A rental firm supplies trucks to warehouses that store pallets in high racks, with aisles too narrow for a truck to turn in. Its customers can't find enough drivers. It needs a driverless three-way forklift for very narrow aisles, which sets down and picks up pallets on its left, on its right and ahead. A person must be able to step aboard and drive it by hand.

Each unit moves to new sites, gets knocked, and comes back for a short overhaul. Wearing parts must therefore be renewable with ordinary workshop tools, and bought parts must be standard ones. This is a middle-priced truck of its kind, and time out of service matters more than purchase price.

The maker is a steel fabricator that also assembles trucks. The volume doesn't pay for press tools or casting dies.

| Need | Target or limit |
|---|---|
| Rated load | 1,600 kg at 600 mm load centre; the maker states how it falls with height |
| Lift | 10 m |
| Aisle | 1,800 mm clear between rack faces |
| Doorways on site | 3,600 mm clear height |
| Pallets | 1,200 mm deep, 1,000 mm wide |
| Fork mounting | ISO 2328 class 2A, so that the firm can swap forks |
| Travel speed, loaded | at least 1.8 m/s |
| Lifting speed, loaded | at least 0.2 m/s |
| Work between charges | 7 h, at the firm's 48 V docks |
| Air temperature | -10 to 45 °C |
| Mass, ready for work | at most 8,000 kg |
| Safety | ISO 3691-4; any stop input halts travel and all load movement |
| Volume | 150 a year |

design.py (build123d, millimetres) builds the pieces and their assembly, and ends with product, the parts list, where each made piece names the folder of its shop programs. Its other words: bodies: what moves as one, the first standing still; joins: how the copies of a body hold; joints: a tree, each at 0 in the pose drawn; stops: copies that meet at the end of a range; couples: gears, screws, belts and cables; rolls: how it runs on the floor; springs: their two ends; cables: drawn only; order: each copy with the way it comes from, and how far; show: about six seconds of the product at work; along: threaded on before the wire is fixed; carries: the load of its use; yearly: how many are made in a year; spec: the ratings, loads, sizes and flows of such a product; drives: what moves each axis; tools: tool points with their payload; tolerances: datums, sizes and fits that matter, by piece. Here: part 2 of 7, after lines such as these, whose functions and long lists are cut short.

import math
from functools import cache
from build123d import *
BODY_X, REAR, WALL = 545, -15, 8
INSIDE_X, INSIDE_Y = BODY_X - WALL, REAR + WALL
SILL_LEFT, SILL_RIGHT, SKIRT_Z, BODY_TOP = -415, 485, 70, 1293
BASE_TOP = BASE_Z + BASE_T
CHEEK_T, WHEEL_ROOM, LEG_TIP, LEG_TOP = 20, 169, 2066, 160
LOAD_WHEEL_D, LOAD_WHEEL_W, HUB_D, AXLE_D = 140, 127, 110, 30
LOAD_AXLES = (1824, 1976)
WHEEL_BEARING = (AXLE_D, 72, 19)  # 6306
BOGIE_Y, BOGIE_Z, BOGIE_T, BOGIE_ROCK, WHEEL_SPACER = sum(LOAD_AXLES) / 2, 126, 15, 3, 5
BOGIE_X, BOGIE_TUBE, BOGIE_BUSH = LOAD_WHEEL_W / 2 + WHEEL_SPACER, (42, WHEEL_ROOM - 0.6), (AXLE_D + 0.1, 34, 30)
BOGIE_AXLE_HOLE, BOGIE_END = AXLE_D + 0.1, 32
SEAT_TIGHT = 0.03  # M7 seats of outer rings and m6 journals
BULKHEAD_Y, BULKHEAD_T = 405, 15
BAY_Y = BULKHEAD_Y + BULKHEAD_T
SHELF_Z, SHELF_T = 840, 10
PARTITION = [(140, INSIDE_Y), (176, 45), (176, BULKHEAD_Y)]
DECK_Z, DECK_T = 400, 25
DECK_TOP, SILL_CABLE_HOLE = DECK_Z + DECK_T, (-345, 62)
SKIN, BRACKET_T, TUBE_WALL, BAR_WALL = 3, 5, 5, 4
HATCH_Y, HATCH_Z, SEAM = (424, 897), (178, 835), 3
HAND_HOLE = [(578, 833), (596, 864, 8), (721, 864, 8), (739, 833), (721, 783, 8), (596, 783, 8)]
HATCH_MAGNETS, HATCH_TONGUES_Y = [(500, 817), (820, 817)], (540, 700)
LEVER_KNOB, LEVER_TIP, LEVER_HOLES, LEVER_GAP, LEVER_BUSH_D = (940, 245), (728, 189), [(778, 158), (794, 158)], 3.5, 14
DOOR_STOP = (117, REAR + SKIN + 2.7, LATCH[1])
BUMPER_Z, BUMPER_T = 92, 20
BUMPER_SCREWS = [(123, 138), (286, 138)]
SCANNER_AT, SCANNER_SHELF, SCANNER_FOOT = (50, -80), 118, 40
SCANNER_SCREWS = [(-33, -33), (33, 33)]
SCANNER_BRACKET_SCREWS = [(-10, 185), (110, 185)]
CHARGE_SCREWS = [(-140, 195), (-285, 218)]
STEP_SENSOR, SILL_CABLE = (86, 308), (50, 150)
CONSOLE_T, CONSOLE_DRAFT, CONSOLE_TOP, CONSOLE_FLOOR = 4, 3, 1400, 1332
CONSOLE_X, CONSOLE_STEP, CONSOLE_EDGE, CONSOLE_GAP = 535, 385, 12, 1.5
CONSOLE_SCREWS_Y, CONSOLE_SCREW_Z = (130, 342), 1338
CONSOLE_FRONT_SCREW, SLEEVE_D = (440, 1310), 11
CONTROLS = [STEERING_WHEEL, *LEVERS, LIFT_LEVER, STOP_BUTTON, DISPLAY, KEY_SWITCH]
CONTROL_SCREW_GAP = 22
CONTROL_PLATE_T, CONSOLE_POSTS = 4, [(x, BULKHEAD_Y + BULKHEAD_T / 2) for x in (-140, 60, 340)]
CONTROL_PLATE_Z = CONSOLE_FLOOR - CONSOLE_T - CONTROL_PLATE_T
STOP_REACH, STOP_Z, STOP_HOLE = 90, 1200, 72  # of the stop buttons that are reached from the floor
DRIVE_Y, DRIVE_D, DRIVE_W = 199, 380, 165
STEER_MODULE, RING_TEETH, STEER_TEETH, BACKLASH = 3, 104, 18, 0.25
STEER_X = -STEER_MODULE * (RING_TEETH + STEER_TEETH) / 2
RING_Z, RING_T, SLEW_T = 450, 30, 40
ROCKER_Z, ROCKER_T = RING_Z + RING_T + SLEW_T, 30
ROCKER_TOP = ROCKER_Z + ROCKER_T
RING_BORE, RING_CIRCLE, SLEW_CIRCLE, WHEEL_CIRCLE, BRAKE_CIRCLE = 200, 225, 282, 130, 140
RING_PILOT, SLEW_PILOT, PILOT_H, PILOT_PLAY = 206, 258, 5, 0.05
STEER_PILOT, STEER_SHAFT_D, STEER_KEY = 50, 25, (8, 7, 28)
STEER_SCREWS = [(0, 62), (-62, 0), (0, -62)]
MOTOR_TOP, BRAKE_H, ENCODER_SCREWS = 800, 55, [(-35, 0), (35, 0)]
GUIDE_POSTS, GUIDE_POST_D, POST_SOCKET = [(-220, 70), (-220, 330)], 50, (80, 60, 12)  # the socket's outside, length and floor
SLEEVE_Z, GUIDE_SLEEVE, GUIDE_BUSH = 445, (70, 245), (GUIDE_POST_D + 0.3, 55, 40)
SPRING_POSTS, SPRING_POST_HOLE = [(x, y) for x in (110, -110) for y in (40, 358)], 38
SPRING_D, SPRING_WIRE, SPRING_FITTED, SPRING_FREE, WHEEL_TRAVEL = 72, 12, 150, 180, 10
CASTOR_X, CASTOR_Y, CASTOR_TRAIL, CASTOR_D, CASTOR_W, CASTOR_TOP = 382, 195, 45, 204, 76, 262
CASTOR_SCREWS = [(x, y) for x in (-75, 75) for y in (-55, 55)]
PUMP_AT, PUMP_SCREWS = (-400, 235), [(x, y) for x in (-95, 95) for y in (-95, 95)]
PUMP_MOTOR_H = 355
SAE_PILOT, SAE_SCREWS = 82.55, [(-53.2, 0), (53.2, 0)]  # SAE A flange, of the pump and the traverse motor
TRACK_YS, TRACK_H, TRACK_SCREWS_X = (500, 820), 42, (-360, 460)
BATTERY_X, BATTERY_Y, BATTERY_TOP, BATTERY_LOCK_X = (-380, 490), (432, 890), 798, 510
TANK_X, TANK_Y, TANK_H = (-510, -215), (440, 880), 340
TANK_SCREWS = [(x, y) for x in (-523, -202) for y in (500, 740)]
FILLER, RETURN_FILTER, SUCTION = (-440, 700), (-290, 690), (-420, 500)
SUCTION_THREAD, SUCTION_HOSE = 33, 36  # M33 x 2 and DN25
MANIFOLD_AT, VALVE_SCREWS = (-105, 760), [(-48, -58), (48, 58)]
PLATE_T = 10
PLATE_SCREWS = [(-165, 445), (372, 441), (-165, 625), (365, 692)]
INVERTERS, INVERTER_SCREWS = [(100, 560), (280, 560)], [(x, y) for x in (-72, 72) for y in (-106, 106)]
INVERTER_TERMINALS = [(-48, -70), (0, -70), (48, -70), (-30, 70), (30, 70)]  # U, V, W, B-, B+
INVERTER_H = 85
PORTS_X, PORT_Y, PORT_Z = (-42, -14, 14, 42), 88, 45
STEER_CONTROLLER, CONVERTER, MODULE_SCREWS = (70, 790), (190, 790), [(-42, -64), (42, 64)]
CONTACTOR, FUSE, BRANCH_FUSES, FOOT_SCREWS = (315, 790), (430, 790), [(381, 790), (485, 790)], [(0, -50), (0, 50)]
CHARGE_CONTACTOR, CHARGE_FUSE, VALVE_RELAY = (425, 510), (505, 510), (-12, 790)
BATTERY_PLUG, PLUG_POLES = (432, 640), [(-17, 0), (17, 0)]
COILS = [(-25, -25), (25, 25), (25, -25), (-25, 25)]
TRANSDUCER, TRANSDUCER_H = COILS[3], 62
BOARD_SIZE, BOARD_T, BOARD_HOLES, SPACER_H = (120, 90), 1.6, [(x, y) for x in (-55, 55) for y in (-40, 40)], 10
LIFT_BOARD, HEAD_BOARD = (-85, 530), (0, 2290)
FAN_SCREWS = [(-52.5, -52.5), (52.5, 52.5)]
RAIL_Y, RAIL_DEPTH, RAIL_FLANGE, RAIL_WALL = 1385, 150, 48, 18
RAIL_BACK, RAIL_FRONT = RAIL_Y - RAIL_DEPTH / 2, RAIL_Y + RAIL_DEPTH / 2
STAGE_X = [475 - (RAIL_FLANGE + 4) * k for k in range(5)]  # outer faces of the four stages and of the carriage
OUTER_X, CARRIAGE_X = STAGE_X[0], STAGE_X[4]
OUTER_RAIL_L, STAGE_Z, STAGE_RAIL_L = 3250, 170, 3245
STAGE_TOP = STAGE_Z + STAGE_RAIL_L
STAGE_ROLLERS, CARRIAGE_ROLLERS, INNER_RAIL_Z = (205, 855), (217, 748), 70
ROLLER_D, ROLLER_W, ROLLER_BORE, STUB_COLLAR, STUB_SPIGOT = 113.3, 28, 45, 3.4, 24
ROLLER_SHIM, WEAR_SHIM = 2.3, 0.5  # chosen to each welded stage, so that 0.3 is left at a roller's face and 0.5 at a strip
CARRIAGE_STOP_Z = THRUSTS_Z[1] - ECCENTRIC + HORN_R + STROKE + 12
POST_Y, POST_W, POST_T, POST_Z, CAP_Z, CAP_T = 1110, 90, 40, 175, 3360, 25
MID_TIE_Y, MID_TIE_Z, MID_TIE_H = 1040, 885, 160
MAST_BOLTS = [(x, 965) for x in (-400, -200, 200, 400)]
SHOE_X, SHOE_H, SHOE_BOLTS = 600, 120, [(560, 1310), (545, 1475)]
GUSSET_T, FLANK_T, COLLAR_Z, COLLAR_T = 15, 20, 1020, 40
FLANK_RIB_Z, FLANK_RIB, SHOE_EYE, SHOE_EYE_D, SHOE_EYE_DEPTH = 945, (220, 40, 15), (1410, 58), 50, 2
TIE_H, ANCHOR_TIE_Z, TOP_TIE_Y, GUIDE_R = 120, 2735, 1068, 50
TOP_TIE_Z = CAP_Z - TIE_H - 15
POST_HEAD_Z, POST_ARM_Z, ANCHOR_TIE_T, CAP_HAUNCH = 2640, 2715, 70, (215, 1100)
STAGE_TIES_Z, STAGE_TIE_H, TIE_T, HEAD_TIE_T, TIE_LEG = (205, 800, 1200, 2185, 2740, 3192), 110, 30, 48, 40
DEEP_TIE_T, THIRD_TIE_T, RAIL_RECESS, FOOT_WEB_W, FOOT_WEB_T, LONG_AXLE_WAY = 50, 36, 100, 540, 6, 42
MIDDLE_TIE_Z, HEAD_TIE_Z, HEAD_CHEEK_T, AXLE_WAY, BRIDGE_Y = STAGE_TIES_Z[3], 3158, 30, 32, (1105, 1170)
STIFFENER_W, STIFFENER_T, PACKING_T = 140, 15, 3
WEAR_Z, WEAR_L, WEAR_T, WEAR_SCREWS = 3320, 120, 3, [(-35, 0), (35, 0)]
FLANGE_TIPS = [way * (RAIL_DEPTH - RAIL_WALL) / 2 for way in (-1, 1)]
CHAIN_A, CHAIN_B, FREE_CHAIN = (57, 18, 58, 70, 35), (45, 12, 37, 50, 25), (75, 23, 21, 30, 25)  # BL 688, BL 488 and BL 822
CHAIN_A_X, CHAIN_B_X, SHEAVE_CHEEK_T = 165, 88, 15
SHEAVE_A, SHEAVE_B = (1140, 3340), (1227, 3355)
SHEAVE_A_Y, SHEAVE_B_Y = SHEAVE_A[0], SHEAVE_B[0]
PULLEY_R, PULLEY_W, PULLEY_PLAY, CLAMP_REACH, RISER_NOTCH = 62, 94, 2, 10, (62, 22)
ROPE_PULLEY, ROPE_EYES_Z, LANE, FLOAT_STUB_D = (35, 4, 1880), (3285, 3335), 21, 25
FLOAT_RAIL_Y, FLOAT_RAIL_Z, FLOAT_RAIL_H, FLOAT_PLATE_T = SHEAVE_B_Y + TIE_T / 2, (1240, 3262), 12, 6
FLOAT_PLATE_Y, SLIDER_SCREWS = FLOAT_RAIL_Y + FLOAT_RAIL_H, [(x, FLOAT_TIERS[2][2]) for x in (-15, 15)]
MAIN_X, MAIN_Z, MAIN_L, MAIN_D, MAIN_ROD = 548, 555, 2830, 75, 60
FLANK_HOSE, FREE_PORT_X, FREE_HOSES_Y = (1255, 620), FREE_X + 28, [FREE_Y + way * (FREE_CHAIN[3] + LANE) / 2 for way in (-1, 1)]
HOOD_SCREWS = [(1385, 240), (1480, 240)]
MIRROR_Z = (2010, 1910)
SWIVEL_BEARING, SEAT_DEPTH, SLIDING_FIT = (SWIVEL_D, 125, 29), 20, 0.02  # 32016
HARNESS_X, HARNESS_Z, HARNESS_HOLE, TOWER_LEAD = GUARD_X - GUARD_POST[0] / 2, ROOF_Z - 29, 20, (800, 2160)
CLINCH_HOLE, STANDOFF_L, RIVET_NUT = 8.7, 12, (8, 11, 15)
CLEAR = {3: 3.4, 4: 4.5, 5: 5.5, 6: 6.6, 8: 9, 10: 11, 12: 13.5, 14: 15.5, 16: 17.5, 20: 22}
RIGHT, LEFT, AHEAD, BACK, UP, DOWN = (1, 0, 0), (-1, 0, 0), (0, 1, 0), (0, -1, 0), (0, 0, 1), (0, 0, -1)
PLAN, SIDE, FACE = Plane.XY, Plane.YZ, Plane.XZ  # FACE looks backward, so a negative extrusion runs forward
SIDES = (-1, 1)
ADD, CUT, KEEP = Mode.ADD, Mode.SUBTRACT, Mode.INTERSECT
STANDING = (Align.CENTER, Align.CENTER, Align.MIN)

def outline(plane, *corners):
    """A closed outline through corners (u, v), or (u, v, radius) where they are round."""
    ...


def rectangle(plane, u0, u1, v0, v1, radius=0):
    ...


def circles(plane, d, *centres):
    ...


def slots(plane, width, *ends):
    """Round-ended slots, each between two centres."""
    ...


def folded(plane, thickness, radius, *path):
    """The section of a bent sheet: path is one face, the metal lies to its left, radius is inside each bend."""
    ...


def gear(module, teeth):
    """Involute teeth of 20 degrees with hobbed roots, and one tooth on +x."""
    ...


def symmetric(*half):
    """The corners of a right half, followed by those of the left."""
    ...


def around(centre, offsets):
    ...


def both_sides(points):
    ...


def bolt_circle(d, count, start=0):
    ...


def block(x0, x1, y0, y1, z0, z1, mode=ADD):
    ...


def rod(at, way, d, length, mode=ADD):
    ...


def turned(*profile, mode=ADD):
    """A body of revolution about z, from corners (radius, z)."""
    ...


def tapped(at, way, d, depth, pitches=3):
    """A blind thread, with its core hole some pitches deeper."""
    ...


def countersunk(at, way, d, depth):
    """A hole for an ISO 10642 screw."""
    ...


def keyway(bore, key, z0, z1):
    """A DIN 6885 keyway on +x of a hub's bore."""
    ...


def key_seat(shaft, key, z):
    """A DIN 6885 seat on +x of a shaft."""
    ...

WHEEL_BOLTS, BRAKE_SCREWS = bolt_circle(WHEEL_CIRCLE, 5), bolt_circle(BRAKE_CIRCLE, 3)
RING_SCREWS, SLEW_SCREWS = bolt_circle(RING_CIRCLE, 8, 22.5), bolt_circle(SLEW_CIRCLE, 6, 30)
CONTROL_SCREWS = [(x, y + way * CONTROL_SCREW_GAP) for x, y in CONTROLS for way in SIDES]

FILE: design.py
def make_latch_cup():
    with BuildPart() as p:
        extrude(rectangle(FACE, -45, 45, -31, 31, 10), -26)
        extrude(rectangle(FACE, -43, 43, -29, 29, 8), -20, mode=CUT)
        rod((0, 0, 0), AHEAD, 12.1, 26, CUT)
    return p.part


def make_latch_cam():
    with BuildPart() as p:
        rod((0, 12, 0), AHEAD, 12, 29)
        rod((0, 14, 0), AHEAD, 22, 5.9)
        rod((0, 26.1, 0), AHEAD, 22, 9)
        extrude(slots(FACE.offset(-4), 9, ((-19, 0), (19, 0))), -10)
        extrude(slots(FACE.offset(-35), 24, ((0, 0), (145, 0))), -6)
        for way in SIDES:
            extrude(outline(SIDE.offset(110), (35, way * 3), (35, way * 12), (37.5, way * 12)), 50, mode=CUT)  # lead-in
    return p.part


def make_latch_keeper():
    """The cam draws the door against the stop on its rear face."""
    (x0, y0), (x1, y1) = PARTITION[:2]
    edge = lambda y: (x0 + (x1 - x0) * (y - y0) / (y1 - y0), y)
    with BuildPart() as p:
        extrude(outline(PLAN, (105, DOOR_STOP[1], 3), (130, DOOR_STOP[1], 3), (130, 5, 3), edge(5), edge(REAR + 35), (105, REAR + 35, 6)), 20)
    return p.part


def make_battery_hatch():
    (y0, y1), (z0, z1) = HATCH_Y, HATCH_Z
    with BuildPart() as p:
        extrude(rectangle(SIDE, y0 + SEAM, y1 - SEAM, z0 + SEAM, z1 - SEAM, 3), SKIN)
        extrude(outline(SIDE, *HAND_HOLE), SKIN, mode=CUT)
    return p.part


def make_hatch_band():
    (y0, y1), z1 = HATCH_Y, HATCH_Z[1]
    with BuildPart() as p:
        extrude(outline(SIDE, (y0 + 14, 250, 55), (745, 203), (y1 - 8, 274), (y1 - 8, z1 - 8), (y0 + 14, z1 - 8)), SKIN)
        extrude(outline(SIDE, *HAND_HOLE), SKIN, mode=CUT)
    return p.part


def make_hatch_tongue():
    """Stands on the wall's edge and hooks behind it"""
    skin, hook, edge = BODY_X - SKIN, INSIDE_X - 0.5, HATCH_Z[0]
    with BuildPart() as p:
        extrude(outline(FACE, (skin, edge), (skin, edge + 40), (hook - 6, edge + 30), (hook - 6, edge - 10), (hook - 2, edge - 10), (hook, edge - 6), (hook, edge)), 3, both=True)
    return p.part


def make_magnet_tab():
    with BuildPart() as p:
        extrude(outline(SIDE, (-25, -14, 5), (25, -14, 5), (25, SHELF_Z - HATCH_MAGNETS[0][1]), (-25, SHELF_Z - HATCH_MAGNETS[0][1])), -6)
    return p.part


def make_hatch_lever():
    """Bars the battery hatch at its lower corner, and swings over the top about its knob to lie forward."""
    with BuildPart() as p:
        extrude(outline(SIDE, (LEVER_TIP[0], BASE_TOP), (845, BASE_TOP), (845, 175), (966, 222, 12), (966, 275, 10), (906, 275), LEVER_TIP), WALL)
        extrude(circles(SIDE, LEVER_BUSH_D + 0.3, LEVER_KNOB), WALL, mode=CUT)
        extrude(circles(SIDE, 8, *LEVER_HOLES), WALL, mode=CUT)
    return p.part


def make_lever_bush():
    """Holds the lever off the hatch's band, and takes the knob's preload"""
    r, top = LEVER_BUSH_D / 2, LEVER_GAP + WALL + 0.3
    with BuildPart() as p:
        turned((4.2, 0), (15, 0), (15, LEVER_GAP), (r, LEVER_GAP), (r, top), (4.2, top))
    return p.part


def make_lever_knob():
    with BuildPart() as p:
        turned((0, -20), (4, -20), (4, 0), (11, 0), (11, 8), (19, 12), (19, 24, 5), (0, 24))
    return p.part


def bumper_plan(grow):
    return outline(PLAN, *symmetric((578 + grow, -132 - grow, 115 + grow), (578 + grow, 315)))


def make_bumper():
    with BuildPart() as p:
        extrude(bumper_plan(0), BUMPER_T)
        extrude(outline(PLAN, *symmetric((BODY_X + WALL, REAR - 7, 60), (BODY_X + WALL, 315))), BUMPER_T, mode=CUT)
    return p.part


def make_contact_edge():
    with BuildPart() as p:
        extrude(bumper_plan(12), BUMPER_T + 8)
        extrude(bumper_plan(0), BUMPER_T + 8, mode=CUT)
    return p.part


def make_bumper_bracket():
    with BuildPart() as p:
        extrude(outline(SIDE, (100, BUMPER_Z), (312, BUMPER_Z), (312, 157, 8), (100, 157, 8)), WALL)
        extrude(circles(SIDE, CLEAR[8], *BUMPER_SCREWS), WALL, mode=CUT)
    return p.part


def make_scanner_bracket():
    x, y = SCANNER_AT
    with BuildPart() as p:
        extrude(folded(SIDE.offset(x - 72), BRACKET_T, 6, (y - 55, SCANNER_SHELF), (REAR, SCANNER_SHELF), (REAR, 198)), 144)
        extrude(circles(FACE.offset(-REAR), CLEAR[6], *SCANNER_BRACKET_SCREWS), BRACKET_T, mode=CUT)
        extrude(circles(FACE.offset(-REAR), HARNESS_HOLE, SILL_CABLE), BRACKET_T, mode=CUT)
        extrude(circles(PLAN.offset(SCANNER_SHELF), 4, *around(SCANNER_AT, SCANNER_SCREWS)), BRACKET_T, mode=CUT)
    return p.part


def make_safety_scanner():
    with BuildPart() as p:
        extrude(rectangle(PLAN, -40, 40, -40, 40, 7), 42)
        turned((0, 42), (30, 42), (30, 48), (28, 48), (24, 82), (21, 85), (0, 85))
        block(-18, 18, -42, -40, 8, 34)
        extrude(circles(PLAN, CLEAR[4], *SCANNER_SCREWS), SCANNER_FOOT, mode=CUT)
        extrude(circles(PLAN.offset(SCANNER_FOOT), 8, *SCANNER_SCREWS), 2, mode=CUT)
    return p.part


def make_step_sensor():
    with BuildPart() as p:
        extrude(rectangle(FACE, -17, 17, -17, 17, 3), 25)
        rod((0, 0, 0), AHEAD, 12, WALL)
    return p.part


def make_charging_contacts():
    with BuildPart() as p:
        block(-408, -125, 0, 24, 95, 232)
        for z in (128, 168):
            block(-285, -215, -4, 0, z, z + 24)
        for x, z in CHARGE_SCREWS:
            rod((x, 0, z), AHEAD, 6, 12, CUT)
    return p.part


# ---------------------------------------------------------------- console

def console_form(under=0, foot=BODY_TOP):
    """The console's solid shape, so far under its skin: an L round the standing place, dished toward it."""
    lean, rise = math.radians(CONSOLE_DRAFT), 85
    plan = [(-CONSOLE_X, -5, 110), (138, -5, 20), (184, 60, 40), (184, CONSOLE_STEP, 20), (CONSOLE_X, CONSOLE_STEP, 25), (CONSOLE_X, 786, 25), (-CONSOLE_X, 786, 25)]
    left, front = [under * math.tan(math.atan2(rise, run) / 2) for run in (240, 60)]
    with BuildPart(mode=Mode.PRIVATE) as dish:
        loft([rectangle(PLAN.offset(CONSOLE_FLOOR + k * rise - under), -200 - 240 * k - left, 900, -400, 695 + 60 * k + front, 90 + 60 * k + left) for k in (0, 1)], ruled=True)
        fillet(dish.edges().group_by(Axis.Z)[0], 30 + under)
    with BuildPart() as p:
        with BuildSketch(PLAN.offset(foot)):
            add(outline(PLAN, *plan))
            offset(amount=(BODY_TOP - foot) * math.tan(lean) - under / math.cos(lean))
        extrude(amount=CONSOLE_TOP - under - foot, taper=CONSOLE_DRAFT)
        add(dish.part, mode=CUT)
        skirt = [face for face in p.faces() if abs(face.normal_at().Z - math.sin(lean)) < 0.01]
        ridge = p.faces().sort_by(Axis.Z)[-1].edges()
        fillet({*ridge, *[edge for face in skirt for edge in face.edges() if edge.bounding_box().min.Z > foot + 1]}, CONSOLE_EDGE - under)
    return p.part


def console_screws():
    """Where each screw meets the console's drafted skirt, and the way that it looks."""
    lean = math.radians(CONSOLE_DRAFT)
    inward = lambda z: (z - BODY_TOP) * math.tan(lean)
    x, z = CONSOLE_FRONT_SCREW
    return [*[((inward(CONSOLE_SCREW_Z) - CONSOLE_X, y, CONSOLE_SCREW_Z), (-math.cos(lean), 0, math.sin(lean))) for y in CONSOLE_SCREWS_Y],
            ((x, CONSOLE_STEP + inward(z), z), (0, -math.cos(lean), math.sin(lean)))]


def make_console():
    with BuildPart() as p:
        add(console_form())
        add(console_form(CONSOLE_T, BODY_TOP - CONSOLE_T), mode=CUT)
        split(bisect_by=PLAN.offset(BODY_TOP + CONSOLE_GAP))
        floor = PLAN.offset(CONSOLE_FLOOR)
        extrude(circles(floor, 20, *CONTROLS), -CONSOLE_T, mode=CUT)
        extrude(circles(floor, CLEAR[5], *CONTROL_SCREWS), -CONSOLE_T, mode=CUT)
        extrude(circles(floor, SLEEVE_D, *CONSOLE_POSTS), -CONSOLE_T, mode=CUT)
        for at, way in console_screws():
            rod(Vector(at) + Vector(way), -Vector(way), SLEEVE_D, CONSOLE_T + 2, CUT)
    return p.part


def make_console_sleeve():
    """Takes the screw's preload past the plastic."""
    with BuildPart() as p:
        turned((4.2, -CONSOLE_T), (SLEEVE_D / 2 - 0.1, -CONSOLE_T), (SLEEVE_D / 2 - 0.1, 0), (9, 0), (9, 1), (4.2, 1))
    return p.part


def make_console_lug():
    (x, _, z), way = console_screws()[0]
    lean = math.radians(CONSOLE_DRAFT)
    edge = lambda height: (CONSOLE_T / math.cos(lean) + (height - BODY_TOP) * math.tan(lean) - CONSOLE_X, height)
    with BuildPart() as p:
        extrude(outline(FACE, (-INSIDE_X, 1250), (-505, 1250), (-505, z + 14), edge(z + 14), edge(BODY_TOP - 2), (-INSIDE_X, BODY_TOP - 2)), 8, both=True)
        rod((x, 0, z), -Vector(way), 8, 40, CUT)
    return p.part


def make_console_tab():
    (_, y, z), way = console_screws()[-1]
    lean = math.radians(CONSOLE_DRAFT)
    edge = lambda height: (CONSOLE_T + 0.1 + (height - BODY_TOP) * math.tan(lean) + CONSOLE_STEP, height)
    with BuildPart() as p:
        extrude(outline(SIDE, edge(BODY_TOP), (BAY_Y, BODY_TOP), (BAY_Y, z + 12), edge(z + 12)), 8, both=True)
        rod((0, y, z), -Vector(way), 8, 40, CUT)
    return p.part


def make_control_plate():
    """Lies under the console's floor, and takes the forces on the controls to the bulkhead"""
    with BuildPart() as p:
        extrude(outline(PLAN, (-110, 150, 20), (10, 150, 20), (120, 398, 10), (470, 398, 10), (470, 620, 20), (250, 684, 20), (150, 684, 20), (-20, 580, 20), (-165, 430, 20), (-165, 390, 20)), CONTROL_PLATE_T)
        extrude(circles(PLAN, 20, *CONTROLS), CONTROL_PLATE_T, mode=CUT)
        extrude(circles(PLAN, CLEAR[5], *CONTROL_SCREWS), CONTROL_PLATE_T, mode=CUT)
        extrude(circles(PLAN, 8.4, *CONSOLE_POSTS), CONTROL_PLATE_T, mode=CUT)
    return p.part


def make_console_post():
    height = CONTROL_PLATE_Z - BODY_TOP
    with BuildPart() as p:
        extrude(rectangle(PLAN, -20, 20, -BULKHEAD_T / 2, BULKHEAD_T / 2), height)
        tapped((0, 0, height), DOWN, 8, 16)
    return p.part


def control_threads():
    for way in SIDES:
        rod((0, way * CONTROL_SCREW_GAP, 0), UP, 5, 10, CUT)


def make_steering_wheel():
    with BuildPart() as p:
        turned((0, 0), (48, 0), (44, 16), (100, 18), (100, 26), (40, 30), (0, 32))
        with Locations((0, 0, 24)):
            Torus(108, 12)
        spinner = Plane(origin=(35, -12, 0), x_dir=RIGHT, z_dir=BACK)
        revolve(outline(spinner, (0, 24), (16, 24), (10, 52), (24, 76, 12), (22, 102, 14), (0, 102)), Axis(spinner.origin, UP))
        control_threads()
    return p.part


def make_control_lever(height=122):
    with BuildPart() as p:
        turned((0, 0), (34, 0), (34, 14), (26, 24), (27, 32), (18, 42), (18, 50), (7, 60), (7, height - 58), (12, height - 52), (19, height - 15), (16, height, 5), (0, height))
        control_threads()
    return p.part


def make_lift_lever():
    with BuildPart() as p:
        turned((0, 0), (34, 0), (34, 14), (24, 34), (14, 70), (5, 80), (5, 150), (9, 154), (13, 212, 4), (0, 212))
        control_threads()
    return p.part


def make_stop_housing():
    with BuildPart() as p:
        turned((0, 0), (32, 0), (30, 85), (20, 92), (20, 106), (0, 106))
        control_threads()
    return p.part


def make_stop_button():
    with BuildPart() as p:
        turned((0, 106), (18, 106), (18, 122), (30, 126), (30, 136, 4), (18, 143), (0, 144))
    return p.part


def make_stop_bracket():
    """About its stop button's axis; it is welded by its edge to a mast post or to the partition."""
    with BuildPart() as p:
        extrude(outline(PLAN, (-STOP_REACH, -34), (34, -34, 20), (34, 34, 20), (-STOP_REACH, 34)), -WALL)
        extrude(circles(PLAN, 12, (0, 0)), -WALL, mode=CUT)  # passes the lead
        extrude(circles(PLAN, CLEAR[5], *[(0, way * CONTROL_SCREW_GAP) for way in SIDES]), -WALL, mode=CUT)
    return p.part


def make_key_switch():
    with BuildPart() as p:
        turned((0, 0), (30, 0), (30, 12, 2), (14, 14), (14, 20), (0, 20))
        extrude(rectangle(SIDE, -11, 11, 19, 42, 5), 2, both=True)
        control_threads()
    return p.part


def make_dash_display():
    with BuildPart() as p:
        extrude(outline(SIDE, (-135, 0), (90, 0), (90, 45), (40, 102, 50), (-60, 82, 120), (-135, 30)), 70, both=True)
        extrude(outline(SIDE, (-140, 24), (-105, 24), (-52, 74), (-80, 74)), 58, both=True, mode=CUT)
        control_threads()
    return p.part


# ================================================================ wheels

def make_load_wheel_hub():
    seat, depth = WHEEL_BEARING[1] - SEAT_TIGHT, WHEEL_BEARING[2]
    half = LOAD_WHEEL_W / 2
    with BuildPart() as p:
        turned((31, depth - half), (seat / 2, depth - half), (seat / 2, 1 - half), (seat / 2 + 1, -half), (HUB_D / 2 - 1, -half), (HUB_D / 2, 1 - half),
               (HUB_D / 2, half - 1), (HUB_D / 2 - 1, half), (seat / 2 + 1, half), (seat / 2, half - 1), (seat / 2, half - depth), (31, half - depth))
    return p.part


def make_load_tyre():
    half = LOAD_WHEEL_W / 2
    with BuildPart() as p:
        turned((HUB_D / 2 + 0.05, -half), (LOAD_WHEEL_D / 2, -half, 5), (LOAD_WHEEL_D / 2, half, 5), (HUB_D / 2 + 0.05, half))
    return p.part


def make_load_axle():
    """Slides through the bogie and the bearings; a set screw in each bogie plate holds it."""
    half, r = BOGIE_X + BOGIE_T, (AXLE_D - SLIDING_FIT) / 2
    with BuildPart() as p:
        turned((0, -half), (r - 1, -half), (r, 1 - half), (r, half - 1), (r - 1, half), (0, half))
    return p.part


def axle_sleeve(length):
    with BuildPart() as p:
        turned((15.2, 0), (20, 0), (20, length), (15.2, length))
    return p.part


def make_wheel_spacer():
    return axle_sleeve(WHEEL_SPACER - 0.2)


def make_hub_spacer():
    """Stands between a wheel's two inner rings."""
    return axle_sleeve(LOAD_WHEEL_W - 2 * WHEEL_BEARING[2])


def make_bogie_plate():
    """Shares a leg's load between its two wheels"""
    back, front = LOAD_AXLES[0] - BOGIE_END, LOAD_AXLES[1] + BOGIE_END
    with BuildPart() as p:
        extrude(outline(SIDE, (back, 40, 25), (front, 40, 25), (front, 98, 20), (BOGIE_Y + 40, BOGIE_Z), (BOGIE_Y - 40, BOGIE_Z), (back, 98, 20)), BOGIE_T)
        extrude(circles(SIDE, BOGIE_AXLE_HOLE, *[(y, LOAD_WHEEL_D / 2) for y in LOAD_AXLES]), BOGIE_T, mode=CUT)
        for y, way in zip(LOAD_AXLES, SIDES):
            rod((BOGIE_T / 2, y, LOAD_WHEEL_D / 2), (0, way, 0), 8, BOGIE_END, CUT)
        extrude(circles(SIDE, BOGIE_TUBE[0], (BOGIE_Y, BOGIE_Z)), BOGIE_T, mode=CUT)
    return p.part


def bushed_tube(outside, length, bush):
    """With a seat for a bush in each end."""
    bore, seat, depth = bush[0] / 2 + 1, bush[1] / 2, bush[2]
    with BuildPart() as p:
        turned((seat + 0.5, 0), (outside / 2, 0), (outside / 2, length), (seat + 0.5, length), (seat, length - 0.5), (seat, length - depth), (bore, length - depth), (bore, depth), (seat, depth), (seat, 0.5))
    return p.part


def make_bogie_tube():
    return bushed_tube(*BOGIE_TUBE, BOGIE_BUSH)


def make_bogie_pin():
    """It is drawn by the thread in its outer end; the bogie then drops out, and its axles slide free."""
    half, r = WHEEL_ROOM / 2 + CHEEK_T - 0.2, AXLE_D / 2
    with BuildPart() as p:
        turned((0, -half), (r - 1, -half), (r, 1 - half), (r, half - 1), (r - 1, half), (0, half))
        tapped((0, 0, half), DOWN, 10, 15)
    return p.part


def make_castor_plate():
    with BuildPart() as p:
        extrude(rectangle(PLAN, -90, 90, -70, 70, 12), -12)
        turned((0, -12), (55, -12), (55, -36), (25, -36), (25, -48.1), (34, -48.1), (34, -53), (0, -53))
        extrude(circles(PLAN, CLEAR[12], *CASTOR_SCREWS), -12, mode=CUT)
    return p.part


def make_castor_fork():
    axle = CASTOR_D / 2 - CASTOR_TOP
    with BuildPart() as p:
        extrude(outline(SIDE, (55, -36), (-75, -36), (-CASTOR_TRAIL - 28, axle - 26, 22), (28 - CASTOR_TRAIL, axle - 26, 22)), 49, both=True)
        block(-CASTOR_W / 2 - 0.2, CASTOR_W / 2 + 0.2, -100, 100, axle - 40, -48, CUT)
        rod((0, 0, -36), DOWN, 50.1, 12, CUT)
        rod((-49, -CASTOR_TRAIL, axle), RIGHT, 25, 98)
    return p.part


def make_castor_wheel():
    half = CASTOR_W / 2
    with BuildPart() as p:
        turned((12.55, -half), (30, -half), (34, 10 - half), (72, 10 - half), (76, -half), (CASTOR_D / 2, -half, 10),
               (CASTOR_D / 2, half, 10), (76, half), (72, half - 10), (34, half - 10), (30, half), (12.55, half))
    return p.part


# ================================================================ drive and steering

def make_drive_gearbox():
    axle = DRIVE_D / 2
    with BuildPart() as p:
        rod((0, 0, 392), UP, 250, RING_Z - 392)
        turned((96, RING_Z), ((RING_PILOT - PILOT_PLAY) / 2, RING_Z), ((RING_PILOT - PILOT_PLAY) / 2, RING_Z + PILOT_H), (96, RING_Z + PILOT_H))
        extrude(outline(PLAN.offset(392), (60, -70), (155, -42, 15), (155, 42, 15), (60, 70)), RING_Z - 392)
        extrude(rectangle(PLAN.offset(axle), 90, 152, -42, 42, 14), 392 - axle)
        rod((90, 0, axle), RIGHT, 160, 88)
        rod((58, 0, axle), RIGHT, 125, 32)
        rod((58, 0, axle), RIGHT, 70.1, 42, CUT)
        rod((100, 0, axle), RIGHT, 132, 30, CUT)
        for x, y in RING_SCREWS:
            rod((x, y, RING_Z), DOWN, 10, 25, CUT)
    return p.part


def make_drive_hub():
    """The gearbox's output, along its axle: wheel flange, shaft and crown wheel."""
    with BuildPart() as p:
        turned((0, 22), (40, 22), (40, 35), (85, 35), (85, 57.9), (35, 57.9), (35, 100.1), (64, 100.1), (64, 118), (50, 128), (0, 128))
        extrude(circles(PLAN.offset(35), 14, *WHEEL_BOLTS), 23, mode=CUT)
    return p.part


def make_drive_wheel():
    half = DRIVE_W / 2
    with BuildPart() as p:
        turned((40.1, 20), (140, 20), (145, -half), (DRIVE_D / 2, -half, 20), (DRIVE_D / 2, half, 20), (145, half), (140, 35), (40.1, 35))
        extrude(circles(PLAN.offset(20), CLEAR[14], *WHEEL_BOLTS), 15, mode=CUT)
    return p.part


def make_traction_motor():
    height = MOTOR_TOP - RING_Z
    with BuildPart() as p:
        turned((0, 0), (95, 0), (95, 110), (90, 115), (90, height - 45), (95, height - 40), (95, height), (0, height))
        with PolarLocations(92, 18):
            with Locations((0, 0, 115)):
                Box(6, 5, height - 160, align=STANDING)
        for x, y in BRAKE_SCREWS:
            rod((x, y, height), DOWN, 8, 20, CUT)
    return p.part


def make_drive_brake():
    with BuildPart() as p:
        turned((0, 0), (80, 0), (80, 10), (62, 10), (62, 20), (80, 20), (80, BRAKE_H), (0, BRAKE_H))
        extrude(circles(PLAN, 16, *BRAKE_SCREWS), 20)
        extrude(circles(PLAN, CLEAR[8], *BRAKE_SCREWS), BRAKE_H, mode=CUT)
        extrude(circles(PLAN.offset(BRAKE_H), 4, *ENCODER_SCREWS), -11, mode=CUT)
    return p.part


def make_encoder():
    """A 58 mm magnetic encoder with its M12 plug; it reads a magnet in the shaft's end."""
    with BuildPart() as p:
        turned((0, 0), (29, 0), (29, 36), (26, 39), (0, 39))
        extrude(slots(PLAN, 12, ENCODER_SCREWS), 4)
        rod((0, 0, 22), BACK, 14, 42)
        extrude(circles(PLAN, CLEAR[4], *ENCODER_SCREWS), 4, mode=CUT)
    return p.part


def make_ring_gear():
    """Its bore takes the spigots of the gearbox and of the slewing ring."""
    with BuildPart() as p:
        extrude(gear(STEER_MODULE, RING_TEETH), RING_T)
        rod((0, 0, 0), UP, RING_PILOT, RING_T, CUT)
        extrude(circles(PLAN, CLEAR[10], *RING_SCREWS), RING_T, mode=CUT)
    return p.part


def make_slewing_inner_ring():
    pilot = (RING_PILOT - PILOT_PLAY) / 2
    with BuildPart() as p:
        turned((RING_BORE / 2, -PILOT_H), (pilot, -PILOT_H), (pilot, 0), (125, 0), (125, 15), (131, 21), (125, 27), (125, SLEW_T), (RING_BORE / 2, SLEW_T))
        extrude(circles(PLAN, CLEAR[10], *RING_SCREWS), SLEW_T, mode=CUT)
    return p.part


def make_slewing_outer_ring():
    pilot = (SLEW_PILOT - PILOT_PLAY) / 2
    with BuildPart() as p:
        turned((125.1, 4), (155, 4), (155, SLEW_T), (pilot, SLEW_T), (pilot, SLEW_T + PILOT_H), (125.1, SLEW_T + PILOT_H), (125.1, 27), (131.1, 21), (125.1, 15))
        extrude(circles(PLAN.offset(SLEW_T), 10, *SLEW_SCREWS), -25, mode=CUT)
    return p.part


def make_rocker():
    """Carries the drive, and slides upright on two posts under four springs, so that no force along the floor takes load off the wheel."""
    with BuildPart() as p:
        extrude(outline(PLAN, (-150, 2, 20), (135, 2, 20), (168, 50), (168, 398, 10), (-150, 398, 20), (-272, 382, 30), (-272, 18, 30)), ROCKER_T)
        extrude(circles(PLAN, SLEW_PILOT, (0, DRIVE_Y)), ROCKER_T, mode=CUT)
        extrude(circles(PLAN, GUIDE_SLEEVE[0] + 0.1, *GUIDE_POSTS), ROCKER_T, mode=CUT)
        extrude(circles(PLAN, STEER_PILOT, (STEER_X, DRIVE_Y)), ROCKER_T, mode=CUT)
        extrude(circles(PLAN, SPRING_POST_HOLE, *SPRING_POSTS), ROCKER_T, mode=CUT)
        extrude(circles(PLAN, CLEAR[10], *around((0, DRIVE_Y), SLEW_SCREWS)), ROCKER_T, mode=CUT)
        extrude(circles(PLAN, 10, *around((STEER_X, DRIVE_Y), STEER_SCREWS)), ROCKER_T, mode=CUT)
    return p.part


def make_guide_post():
    """Stands in its socket; with its screw out, it is drawn up through the rocker."""
    _, length, floor = POST_SOCKET
    r, foot, top = GUIDE_POST_D / 2, floor - length - DECK_T, ROCKER_TOP + SPRING_FITTED - DECK_TOP
    with BuildPart() as p:
        turned((0, foot), (r - 1, foot), (r, foot + 1), (r, top - 3), (r - 2, top), (0, top))
        tapped((0, 0, foot), UP, 12, 25)
    return p.part


def make_post_socket():
    """Hangs under the drive deck, and is bored with it after welding."""
    outside, length, floor = POST_SOCKET
    bore = (GUIDE_POST_D + SLIDING_FIT) / 2
    with BuildPart() as p:
        turned((CLEAR[12] / 2, -length), (outside / 2, -length), (outside / 2, 0), (bore, 0), (bore, floor - length), (CLEAR[12] / 2, floor - length))
    return p.part


def make_guide_sleeve():
    return bushed_tube(*GUIDE_SLEEVE, GUIDE_BUSH)


def make_spring_post():
    """Its shoulder stops the rocker's drop."""
    shoulder, top = ROCKER_Z - WHEEL_TRAVEL - DECK_TOP, ROCKER_TOP + SPRING_FITTED - DECK_TOP
    with BuildPart() as p:
        turned((0, 0), (22, 0), (22, shoulder), (12.4, shoulder), (12.4, top - 1), (11.4, top), (0, top))
        tapped((0, 0, top), DOWN, 16, 52)  # deep, so that the screw draws the spring down
    return p.part


def make_spring_cap():
    """Its sleeve guides the spring, and stops the rocker's rise."""
    sleeve = WHEEL_TRAVEL - SPRING_FITTED
    with BuildPart() as p:
        turned((CLEAR[16] / 2, 0), (12.5, 0), (12.5, sleeve), (22, sleeve), (23, sleeve + 1), (23, 0), (SPRING_D / 2 + 1, 0), (SPRING_D / 2 + 1, 11), (SPRING_D / 2, 12), (CLEAR[16] / 2, 12))
    return p.part


def make_drive_spring():
    with BuildPart() as p:
        turned((SPRING_D / 2 - SPRING_WIRE, 0), (SPRING_D / 2, 0), (SPRING_D / 2, SPRING_FITTED), (SPRING_D / 2 - SPRING_WIRE, SPRING_FITTED))
    return p.part

def make_steering_motor():
    with BuildPart() as p:
        turned((0, -20), (STEER_PILOT / 2 - 0.1, -20), (STEER_PILOT / 2 - 0.1, 0), (48, 0), (48, 110), (44, 114), (50, 120), (50, 280), (29, 282), (29, 320), (0, 320))
        extrude(slots(PLAN, 24, *[((0, 0), screw) for screw in STEER_SCREWS]), 12)
        extrude(circles(PLAN, CLEAR[10], *STEER_SCREWS), 12, mode=CUT)
        turned((0, -20), (15.05, -20), (15.05, 20), (20, 20), (20, 40), (0, 40), mode=CUT)
    return p.part


def make_steering_shaft():
    shoulder, end = RING_Z + RING_T + 2 - ROCKER_TOP, RING_Z + 1 - ROCKER_TOP
    with BuildPart() as p:
        turned((0, end), (STEER_SHAFT_D / 2, end), (STEER_SHAFT_D / 2, shoulder), (15, shoulder), (15, 20.1), (19, 20.1), (19, 39.9), (0, 39.9))
        key_seat(STEER_SHAFT_D, STEER_KEY, (shoulder + end) / 2)
        rod((0, 0, end), UP, 8, 20, CUT)
    return p.part


def make_steering_pinion():
    with BuildPart() as p:
        extrude(gear(STEER_MODULE, STEER_TEETH), RING_T + 2)
        rod((0, 0, 0), UP, STEER_SHAFT_D, RING_T + 2, CUT)
        keyway(STEER_SHAFT_D, STEER_KEY, 0, RING_T + 2)
    return p.part


def make_pinion_washer():
    with BuildPart() as p:
        turned((CLEAR[8] / 2, 0), (17, 0), (17, 4), (CLEAR[8] / 2, 4))
    return p.part


# ================================================================ hydraulic unit, battery and controllers

def make_pump_motor():
    with BuildPart() as p:
        extrude(rectangle(PLAN, -112, 112, -112, 112, 17), 15)
        turned((0, 15), (100, 15), (100, 50), (95, 55), (95, 300), (100, 305), (100, 340), (75, PUMP_MOTOR_H), (0, PUMP_MOTOR_H))
        rod((0, 0, PUMP_MOTOR_H), DOWN, SAE_PILOT + 0.05, 7, CUT)
        extrude(circles(PLAN.offset(PUMP_MOTOR_H), 10, *SAE_SCREWS), -22, mode=CUT)
        block(80, 126, -45, 45, 230, 300)
        extrude(circles(PLAN, CLEAR[12], *PUMP_SCREWS), 15, mode=CUT)
    return p.part


def make_gear_pump():
    with BuildPart() as p:
        extrude(slots(PLAN, 86, ((0, -10), (0, 10))), 115)
        extrude(slots(PLAN, 26, SAE_SCREWS), 12)
        rod((0, 0, 0), DOWN, SAE_PILOT, 6)
        rod((0, -58, 60), AHEAD, 38, 116)
        extrude(circles(PLAN, CLEAR[10], *SAE_SCREWS), 12, mode=CUT)
    return p.part


def make_tank_shell():
    with BuildPart() as p:
        extrude(folded(SIDE.offset(TANK_X[0]), SKIN, SKIN, (TANK_Y[0], TANK_H), (TANK_Y[0], 0), (TANK_Y[1], 0), (TANK_Y[1], TANK_H)), TANK_X[1] - TANK_X[0])
        block(TANK_X[0] - 24, TANK_X[1] + 24, TANK_Y[0] + 30, TANK_Y[1] - 110, 0, SKIN)
        extrude(circles(PLAN, CLEAR[8], *TANK_SCREWS), SKIN, mode=CUT)
    return p.part


def make_tank_end():
    y0, y1 = TANK_Y[0] + SKIN, TANK_Y[1] - SKIN
    with BuildPart() as p:
        extrude(outline(SIDE, (y0, SKIN, SKIN), (y1, SKIN, SKIN), (y1, TANK_H), (y0, TANK_H)), SKIN)
    return p.part


def make_tank_lid():
    with BuildPart() as p:
        extrude(rectangle(PLAN, *TANK_X, *TANK_Y, 3), 6)
        extrude(circles(PLAN, 24, FILLER, RETURN_FILTER), 6, mode=CUT)
        extrude(circles(PLAN, SUCTION_THREAD, SUCTION), 6, mode=CUT)
    return p.part


def make_filler_cap():
    with BuildPart() as p:
        turned((0, -12), (12, -12), (12, 0), (18, 0), (18, 14), (34, 16), (34, 44, 8), (0, 44))
    return p.part


def make_return_filter():
    with BuildPart() as p:
        turned((0, -220), (10, -220), (10, -12), (12, -12), (12, 0), (42, 0), (42, 60, 10), (0, 60))
        rod((0, 0, 25), RIGHT, 28, 58)
    return p.part


def make_suction_pipe():
    with BuildPart() as p:
        turned((0, -310), (15, -310), (15, -12), (SUCTION_THREAD / 2, -12), (SUCTION_THREAD / 2, 0), (24, 0), (24, 56, 8), (0, 56))
        rod((0, 0, 28), BACK, 40, 40)
    return p.part


def make_valve_block(coils=4):
    with BuildPart() as p:
        block(-60, 60, -70, 70, 0, 90)
        for x, y in COILS[:coils]:
            rod((x, y, 90), UP, 38, 55)
            rod((x, y, 145), UP, 20, 14)
        for x in PORTS_X:
            rod((x, -PORT_Y, PORT_Z), AHEAD, 22, 2 * PORT_Y)
        extrude(circles(PLAN, CLEAR[8], *VALVE_SCREWS), 90, mode=CUT)
    return p.part


def make_lift_manifold():
    with BuildPart() as p:
        add(make_valve_block(3))
        rod((*TRANSDUCER, 90), DOWN, 12, 14, CUT)
    return p.part


def make_pressure_transducer():
    with BuildPart() as p:
        extrude(outline(PLAN, *bolt_circle(22, 6)), 10)
        turned((0, -12), (6, -12), (6, 10), (9.5, 10), (9.5, TRANSDUCER_H - 14), (6, TRANSDUCER_H - 12), (6, TRANSDUCER_H), (0, TRANSDUCER_H))
    return p.part


def make_roller_track():
    with BuildPart() as p:
        block(BATTERY_X[0], 528, -30, 30, 0, 15)
        for y in (-30, 24):
            block(BATTERY_X[0], 528, y, y + 6, 15, TRACK_H - 6)
        for k in range(8):
            rod((-320 + 105 * k, -24, TRACK_H - 15), AHEAD, 30, 48)
        block(BATTERY_X[1], 528, -30, 30, 15, TRACK_H)
        rod((BATTERY_LOCK_X, 0, TRACK_H), DOWN, 12, 30, CUT)
        extrude(circles(PLAN, CLEAR[12], *[(x, 0) for x in TRACK_SCREWS_X]), 15, mode=CUT)
    return p.part


def make_battery():
    height = BATTERY_TOP - BASE_TOP - TRACK_H
    with BuildPart() as p:
        extrude(rectangle(PLAN, *BATTERY_X, *BATTERY_Y, 8), height - 40)
        block(BATTERY_X[1], 528, BATTERY_Y[0] + 30, BATTERY_Y[1] - 30, 0, 12)
        block(380, 470, 600, 680, height - 40, height - 10)
        extrude(circles(PLAN.offset(height - 10), 14, *around(BATTERY_PLUG, PLUG_POLES)), -21, mode=CUT)
        for x in (BATTERY_X[0], BATTERY_X[1] - 10):
            extrude(outline(SIDE.offset(x), (720, height - 40), (820, height - 40), (790, height, 15), (750, height, 15)), 10)
            rod((x, 770, height - 22), RIGHT, 24, 10, CUT)
        extrude(circles(PLAN, CLEAR[12], *[(BATTERY_LOCK_X, y) for y in TRACK_YS]), 12, mode=CUT)
    return p.part


def make_battery_plug():
    with BuildPart() as p:
        extrude(rectangle(PLAN, -32, 32, -30, 30, 6), 34)
        extrude(circles(PLAN, 14, *PLUG_POLES), -20)
    return p.part


def controller_screws():
    return [at for centre in INVERTERS for at in around(centre, INVERTER_SCREWS)]


def switchgear_screws():
    return [*around(STEER_CONTROLLER, MODULE_SCREWS), *around(CONVERTER, MODULE_SCREWS), *[at for centre in (CONTACTOR, FUSE, *BRANCH_FUSES, CHARGE_CONTACTOR, CHARGE_FUSE, VALVE_RELAY) for at in around(centre, FOOT_SCREWS)]]


def make_controller_plate():
    with BuildPart() as p:
        extrude(outline(PLAN, (-180, 430, 8), (385, 430, 8), (385, 708, 8), (0, 708, 8), (0, 640, 12), (-180, 640, 8)), PLATE_T)
        extrude(circles(PLAN, CLEAR[8], *PLATE_SCREWS), PLATE_T, mode=CUT)
        extrude(circles(PLAN, 6, *controller_screws()), PLATE_T, mode=CUT)
        extrude(circles(PLAN, 3, *around(LIFT_BOARD, BOARD_HOLES)), PLATE_T, mode=CUT)
    return p.part


def make_inverter():
    with BuildPart() as p:
        extrude(rectangle(PLAN, -82, 82, -116, 116, 8), 7)
        extrude(rectangle(PLAN.offset(7), -64, 64, -110, 110, 10), INVERTER_H - 22, taper=3)
        extrude(circles(PLAN.offset(INVERTER_H - 15), 20, *INVERTER_TERMINALS), 15)
        block(-28, 28, -14, 14, INVERTER_H - 15, INVERTER_H)
        extrude(circles(PLAN, CLEAR[6], *INVERTER_SCREWS), 7, mode=CUT)
    return p.part


def make_module(height):
    """The case of a small controller or converter, with its plug on top."""
    with BuildPart() as p:
        extrude(rectangle(PLAN, -52, 52, -73, 73, 6), 7)
        extrude(rectangle(PLAN.offset(7), -48, 48, -54, 54, 6), height - 19)
        block(-36, 36, -12, 12, height - 12, height)
        extrude(circles(PLAN, CLEAR[6], *MODULE_SCREWS), 7, mode=CUT)
    return p.part


def make_footed(width, height):
    """The case of a contactor, relay or fuse holder, with two studs on top."""
    with BuildPart() as p:
        extrude(rectangle(PLAN, -width / 2, width / 2, -60, 60, 6), 7)
        extrude(rectangle(PLAN.offset(7), -width / 2, width / 2, -40, 40, 6), height - 22)
        extrude(circles(PLAN.offset(height - 15), 18, (0, -22), (0, 22)), 15)
        extrude(circles(PLAN, CLEAR[6], *FOOT_SCREWS), 7, mode=CUT)
    return p.part


def make_fan():
    with BuildPart() as p:
        extrude(rectangle(PLAN, -60, 60, -60, 60, 6), 38)
        rod((0, 0, 0), UP, 114, 38, CUT)
        rod((0, 0, 2), UP, 45, 36)
        with PolarLocations(39, 4, 45):
            with Locations((0, 0, 34)):
                Box(40, 6, 4, align=STANDING)
        extrude(circles(PLAN, CLEAR[4], *FAN_SCREWS), 38, mode=CUT)
    return p.part


def make_valve_driver_board():
    with BuildPart() as p:
        extrude(rectangle(PLAN, -BOARD_SIZE[0] / 2, BOARD_SIZE[0] / 2, -BOARD_SIZE[1] / 2, BOARD_SIZE[1] / 2), BOARD_T)
        extrude(circles(PLAN, 3.2, *BOARD_HOLES), BOARD_T, mode=CUT)
    return p.part


def make_board_spacer():
    with BuildPart() as p:
        extrude(outline(PLAN, *bolt_circle(6.3, 6)), SPACER_H)
        rod((0, 0, 0), DOWN, 3, 6)
        rod((0, 0, SPACER_H), DOWN, 3, 7, CUT)
    return p.part


# ================================================================ mast

def channel(plane, width, depth, wall):
    """A channel with its back on v = 0, open toward +v."""
    return outline(plane, *symmetric((width / 2, 0), (width / 2, depth), (width / 2 - wall, depth), (width / 2 - wall, wall)))


def box_section(plane, width, height, wall):
    with BuildSketch(plane) as sketch:
        RectangleRounded(width, height, 2 * wall)
        RectangleRounded(width - 2 * wall, height - 2 * wall, wall, mode=CUT)
    return sketch.sketch


def wear_strip_threads(foot):
    for tip in FLANGE_TIPS:
        for z, _ in WEAR_SCREWS:
            tapped((tip, RAIL_FLANGE, WEAR_Z + z - foot), BACK, 4, 11)


def moving_rail(foot=STAGE_Z):
    extrude(channel(PLAN, RAIL_DEPTH, RAIL_FLANGE, RAIL_WALL), STAGE_TOP - foot)
    extrude(circles(FACE, STUB_SPIGOT, *[(0, z - foot) for z in STAGE_ROLLERS]), -RAIL_WALL, mode=CUT)


def make_outer_rail():
    with BuildPart() as p:
        extrude(channel(PLAN, RAIL_DEPTH, RAIL_FLANGE, RAIL_WALL), OUTER_RAIL_L)
        wear_strip_threads(BASE_TOP)
    return p.part


def make_stage_rail():
    with BuildPart() as p:
        moving_rail()
        wear_strip_threads(STAGE_Z)
    return p.part


def make_inner_rail():
    with BuildPart() as p:
        moving_rail(INNER_RAIL_Z)
        extrude(circles(FACE, 16, (0, CARRIAGE_STOP_Z - INNER_RAIL_Z)), -RAIL_WALL, mode=CUT)
    return p.part


def make_rail_stiffener():
    """Takes the carriage's side thrust between the inner stage's ties."""
    with BuildPart() as p:
        extrude(rectangle(PLAN, -STIFFENER_W / 2, STIFFENER_W / 2, -STIFFENER_T, 0), STAGE_RAIL_L)
    return p.part


def make_stiffener_packing():
    """Lifts the stiffener clear of the other stages."""
    with BuildPart() as p:
        extrude(rectangle(PLAN, -20, 20, 0, PACKING_T), STAGE_RAIL_L)
    return p.part


def make_wear_strip():
    """Takes the side thrust of the next stage at the head of a rail."""
    with BuildPart() as p:
        extrude(rectangle(PLAN, -WEAR_L / 2, WEAR_L / 2, -RAIL_WALL / 2, RAIL_WALL / 2, 2), WEAR_T)
        for x, y in WEAR_SCREWS:
            countersunk((x, y, WEAR_T), DOWN, 4, WEAR_T)
    return p.part


def make_wear_shim():
    with BuildPart() as p:
        extrude(rectangle(PLAN, -WEAR_L / 2, WEAR_L / 2, -RAIL_WALL / 2, RAIL_WALL / 2, 2), WEAR_SHIM)
        extrude(circles(PLAN, CLEAR[4], *WEAR_SCREWS), WEAR_SHIM, mode=CUT)
    return p.part


def make_roller_stub():
    spigot, journal, end = STUB_SPIGOT / 2 - 0.1, (ROLLER_BORE + SEAT_TIGHT) / 2, STUB_COLLAR + ROLLER_W - 2
    with BuildPart() as p:
        turned((0, -16), (spigot - 1, -16), (spigot, -15), (spigot, 0), (29, 0), (29, STUB_COLLAR), (journal, STUB_COLLAR), (journal, end - 1), (journal - 1, end), (0, end))
    return p.part


def make_mast_roller():
    with BuildPart() as p:
        turned((ROLLER_BORE / 2, 0), (ROLLER_D / 2, 0, 1), (ROLLER_D / 2, ROLLER_W, 1.5), (40, ROLLER_W), (38, ROLLER_W - 2), (ROLLER_BORE / 2, ROLLER_W - 2))
    return p.part


def make_mast_post(mirror_z):
    """Braces an outer rail from behind, and carries a mirror."""
    with BuildPart() as p:
        extrude(box_section(PLAN, POST_T, POST_W, TUBE_WALL), POST_HEAD_Z - POST_Z)
        rod((0, -POST_W / 2, mirror_z - POST_Z), AHEAD, RIVET_NUT[1], TUBE_WALL, CUT)
    return p.part


def make_left_mast_post():
    return make_mast_post(MIRROR_Z[0])


def make_right_mast_post():
    return make_mast_post(MIRROR_Z[1])


def make_post_head():
    """Carries a post on behind its gusset, and joins the rail to the anchor tie and the top tie"""
    front, waist = POST_Y + POST_W, ANCHOR_TIE_Z + TIE_H
    with BuildPart() as p:
        extrude(outline(SIDE, (POST_Y, POST_HEAD_Z), (front, POST_HEAD_Z), (front, POST_ARM_Z, 20), (RAIL_BACK, POST_ARM_Z), (RAIL_BACK, waist), (front, waist, 20),
                        (front, TOP_TIE_Z, 20), (RAIL_BACK, TOP_TIE_Z), (RAIL_BACK, CAP_Z), (TOP_TIE_Y, CAP_Z), (TOP_TIE_Y, TOP_TIE_Z), (POST_Y, TOP_TIE_Z, 20)), POST_T)
    return p.part


def make_mast_flank():
    with BuildPart() as p:
        extrude(outline(SIDE, (1098, 180), (1335, 165), (1335, COLLAR_Z), (POST_Y, COLLAR_Z), (POST_Y, 870)), FLANK_T)
        extrude(circles(SIDE, 40, FLANK_HOSE), FLANK_T, mode=CUT)
    return p.part


def make_flank_rib():
    length, height, thickness = FLANK_RIB
    with BuildPart() as p:
        extrude(rectangle(SIDE, POST_Y, POST_Y + length, FLANK_RIB_Z, FLANK_RIB_Z + height), thickness)
    return p.part


def make_mast_gusset():
    with BuildPart() as p:
        extrude(outline(SIDE, (1046, CAP_Z), (1046, 3290), (1034, 3150), (1080, 2732), (1330, 2692), (1330, CAP_Z)), GUSSET_T)
        extrude(circles(SIDE, 40, (1076, 3152)), GUSSET_T, mode=CUT)  # lifting eye
    return p.part


def make_mid_tie():
    with BuildPart() as p:
        extrude(rectangle(FACE, -OUTER_X, OUTER_X, MID_TIE_Z, MID_TIE_Z + MID_TIE_H), MID_TIE_Y - POST_Y)
        for x, z in MAST_BOLTS:
            countersunk((x, POST_Y - MID_TIE_Y, z), BACK, 20, POST_Y - MID_TIE_Y)
    return p.part


def make_outer_tie():
    with BuildPart() as p:
        extrude(rectangle(FACE, -OUTER_X, OUTER_X, 0, TIE_H + 15), 20)
    return p.part


def make_anchor_tie():
    """Holds the main chains; the lines up the mast pass through its notch."""
    half, depth = RISER_NOTCH
    with BuildPart() as p:
        extrude(outline(PLAN, *symmetric((OUTER_X, -ANCHOR_TIE_T), (OUTER_X, 0), (half + depth, 0), (half, -depth, 15))), TIE_H)
        extrude(circles(PLAN, CLEAR[20], *both_sides([(CHAIN_A_X, SHEAVE_A_Y - CHAIN_A[0] - POST_Y)])), TIE_H, mode=CUT)
    return p.part


def make_cap_plate():
    """It is wider on either side of the chains, so that the side thrust doesn't spread the rails."""
    inside, (haunch_x, haunch_y) = STAGE_X[1] + 4, CAP_HAUNCH
    with BuildPart() as p:
        extrude(outline(PLAN, *symmetric((553, 1024, 6), (505, RAIL_Y - GUIDE_R), (OUTER_X, RAIL_Y - GUIDE_R), (OUTER_X, RAIL_BACK), (inside, RAIL_BACK),
                                         (inside, haunch_y, 15), (haunch_x, haunch_y, 15), (haunch_x, TOP_TIE_Y, 15))), CAP_T)
    return p.part


def make_post_tie():
    with BuildPart() as p:
        extrude(rectangle(PLAN, OUTER_X - POST_T, OUTER_X, POST_Y + POST_W, RAIL_BACK), CAP_T)
    return p.part


def make_mast_shoe():
    with BuildPart() as p:
        extrude(outline(PLAN, (OUTER_X, 1335), (505, 1335), (535, 1282, 8), (SHOE_X, 1282, 8), (SHOE_X, 1505, 8), (OUTER_X, 1505)), SHOE_H)
        extrude(circles(PLAN, CLEAR[20], *SHOE_BOLTS), SHOE_H, mode=CUT)
        rod((SHOE_X, *SHOE_EYE), LEFT, SHOE_EYE_D, SHOE_EYE_DEPTH, CUT)
    return p.part


def make_left_mast_shoe():
    with BuildPart() as p:
        add(make_mast_shoe())
        mirror(about=SIDE, mode=Mode.REPLACE)
        for y, z in HOOD_SCREWS:
            tapped((-SHOE_X, y, z - BASE_TOP), RIGHT, 6, 12)
    return p.part


def make_cylinder_collar():
    with BuildPart() as p:
        extrude(outline(PLAN, (OUTER_X, 1075), (505, 1075), (505, 1270), (MAIN_X + 52, 1330, 30), (MAIN_X + 52, 1448, 30), (OUTER_X, 1448)), COLLAR_T)
        extrude(circles(PLAN, MAIN_D + 2, (MAIN_X, RAIL_Y)), COLLAR_T, mode=CUT)
    return p.part


def make_cylinder_guide():
    """Carries the cap plate on round the barrel's head, so that only the plunger stands free."""
    back, front, tip = RAIL_Y - GUIDE_R, RAIL_Y + GUIDE_R, MAIN_X + GUIDE_R
    with BuildPart() as p:
        extrude(outline(PLAN, (OUTER_X, back), (tip, back, 45), (tip, front, 45), (OUTER_X, front)), CAP_T)
        extrude(circles(PLAN, MAIN_D + 1, (MAIN_X, RAIL_Y)), CAP_T, mode=CUT)
    return p.part


def make_cylinder_foot():
    with BuildPart() as p:
        extrude(outline(PLAN, (OUTER_X, 1337), (MAIN_X + 38, 1345, 25), (MAIN_X + 38, 1425, 25), (OUTER_X, 1448)), COLLAR_T)
        extrude(circles(PLAN, CLEAR[12], (MAIN_X, RAIL_Y)), COLLAR_T, mode=CUT)
    return p.part


def stage_tie(stage_x, middle, thickness, inset=0):
    """A U that joins a stage's rails behind the stages within it; its legs stand in by inset, and flare to the rails' flanges."""
    back, inside, flare = middle - thickness / 2, stage_x - RAIL_FLANGE, RAIL_BACK - 14
    leg = inside - inset
    foot = [(stage_x, RAIL_BACK), (inside, RAIL_BACK), *([(leg, flare)] if inset else [])]
    extrude(outline(PLAN, *symmetric((leg + TIE_LEG, back, 25), (leg + TIE_LEG, flare), *foot, (leg, back + thickness, 4))), STAGE_TIE_H)


def make_second_stage_tie():
    with BuildPart() as p:
        stage_tie(STAGE_X[1], SHEAVE_A_Y, TIE_T, 8)
    return p.part


def make_second_stage_deep_tie():
    """Stands where the stages bear on each other at full lift"""
    with BuildPart() as p:
        stage_tie(STAGE_X[1], SHEAVE_A_Y, DEEP_TIE_T, 8)
    return p.part


def make_second_stage_head_tie():
    with BuildPart() as p:
        stage_tie(STAGE_X[1], SHEAVE_A_Y, HEAD_TIE_T)
    return p.part


def make_head_cheek():
    """Joins the head tie, the rail and the top plate into one deep frame for the rams' and the sheaves' moments"""
    with BuildPart() as p:
        extrude(rectangle(SIDE, POST_Y, RAIL_BACK, HEAD_TIE_Z + STAGE_TIE_H, STAGE_TOP), HEAD_CHEEK_T)
        extrude(circles(SIDE, LONG_AXLE_WAY, SHEAVE_A), HEAD_CHEEK_T, mode=CUT)  # passes the second stage's axle
        extrude(circles(SIDE, AXLE_WAY, SHEAVE_B), HEAD_CHEEK_T, mode=CUT)  # passes the third stage's axle
    return p.part


def head_web(back, top):
    """Joins the legs of a stage's two upper ties to its rail, which the side thrust would twist"""
    with BuildPart() as p:
        extrude(rectangle(SIDE, back, RAIL_BACK, STAGE_TIES_Z[-2] + STAGE_TIE_H, top), HEAD_CHEEK_T)
    return p.part


def make_second_stage_head_web():
    return head_web(SHEAVE_A_Y, HEAD_TIE_Z)


def make_third_stage_head_web():
    return head_web(SHEAVE_B_Y, STAGE_TIES_Z[-1])


def make_foot_web():
    """Joins a stage's two lowest ties, and carries the side thrust from one roller to the other"""
    with BuildPart() as p:
        extrude(rectangle(FACE, -FOOT_WEB_W / 2, FOOT_WEB_W / 2, STAGE_TIES_Z[0] + STAGE_TIE_H, STAGE_TIES_Z[1]), -FOOT_WEB_T)
    return p.part


def plain_third_stage_tie():
    stage_tie(STAGE_X[2], SHEAVE_B_Y + (THIRD_TIE_T - TIE_T) / 2, THIRD_TIE_T)


def third_stage_tie():
    """The pulley rail lies in its recess."""
    plain_third_stage_tie()
    extrude(rectangle(PLAN, -RAIL_RECESS / 2, RAIL_RECESS / 2, FLOAT_RAIL_Y, FLOAT_PLATE_Y, 4), STAGE_TIE_H, mode=CUT)
    tapped((0, FLOAT_RAIL_Y, STAGE_TIE_H / 2), BACK, 6, 14)


def make_third_stage_tie():
    with BuildPart() as p:
        third_stage_tie()
    return p.part


def make_third_stage_head_tie():
    with BuildPart() as p:
        third_stage_tie()
        tapped((-ROPE_PULLEY[0], FLOAT_RAIL_Y, ROPE_EYES_Z[0] - STAGE_TIES_Z[-1]), BACK, 8, 15)
    return p.part
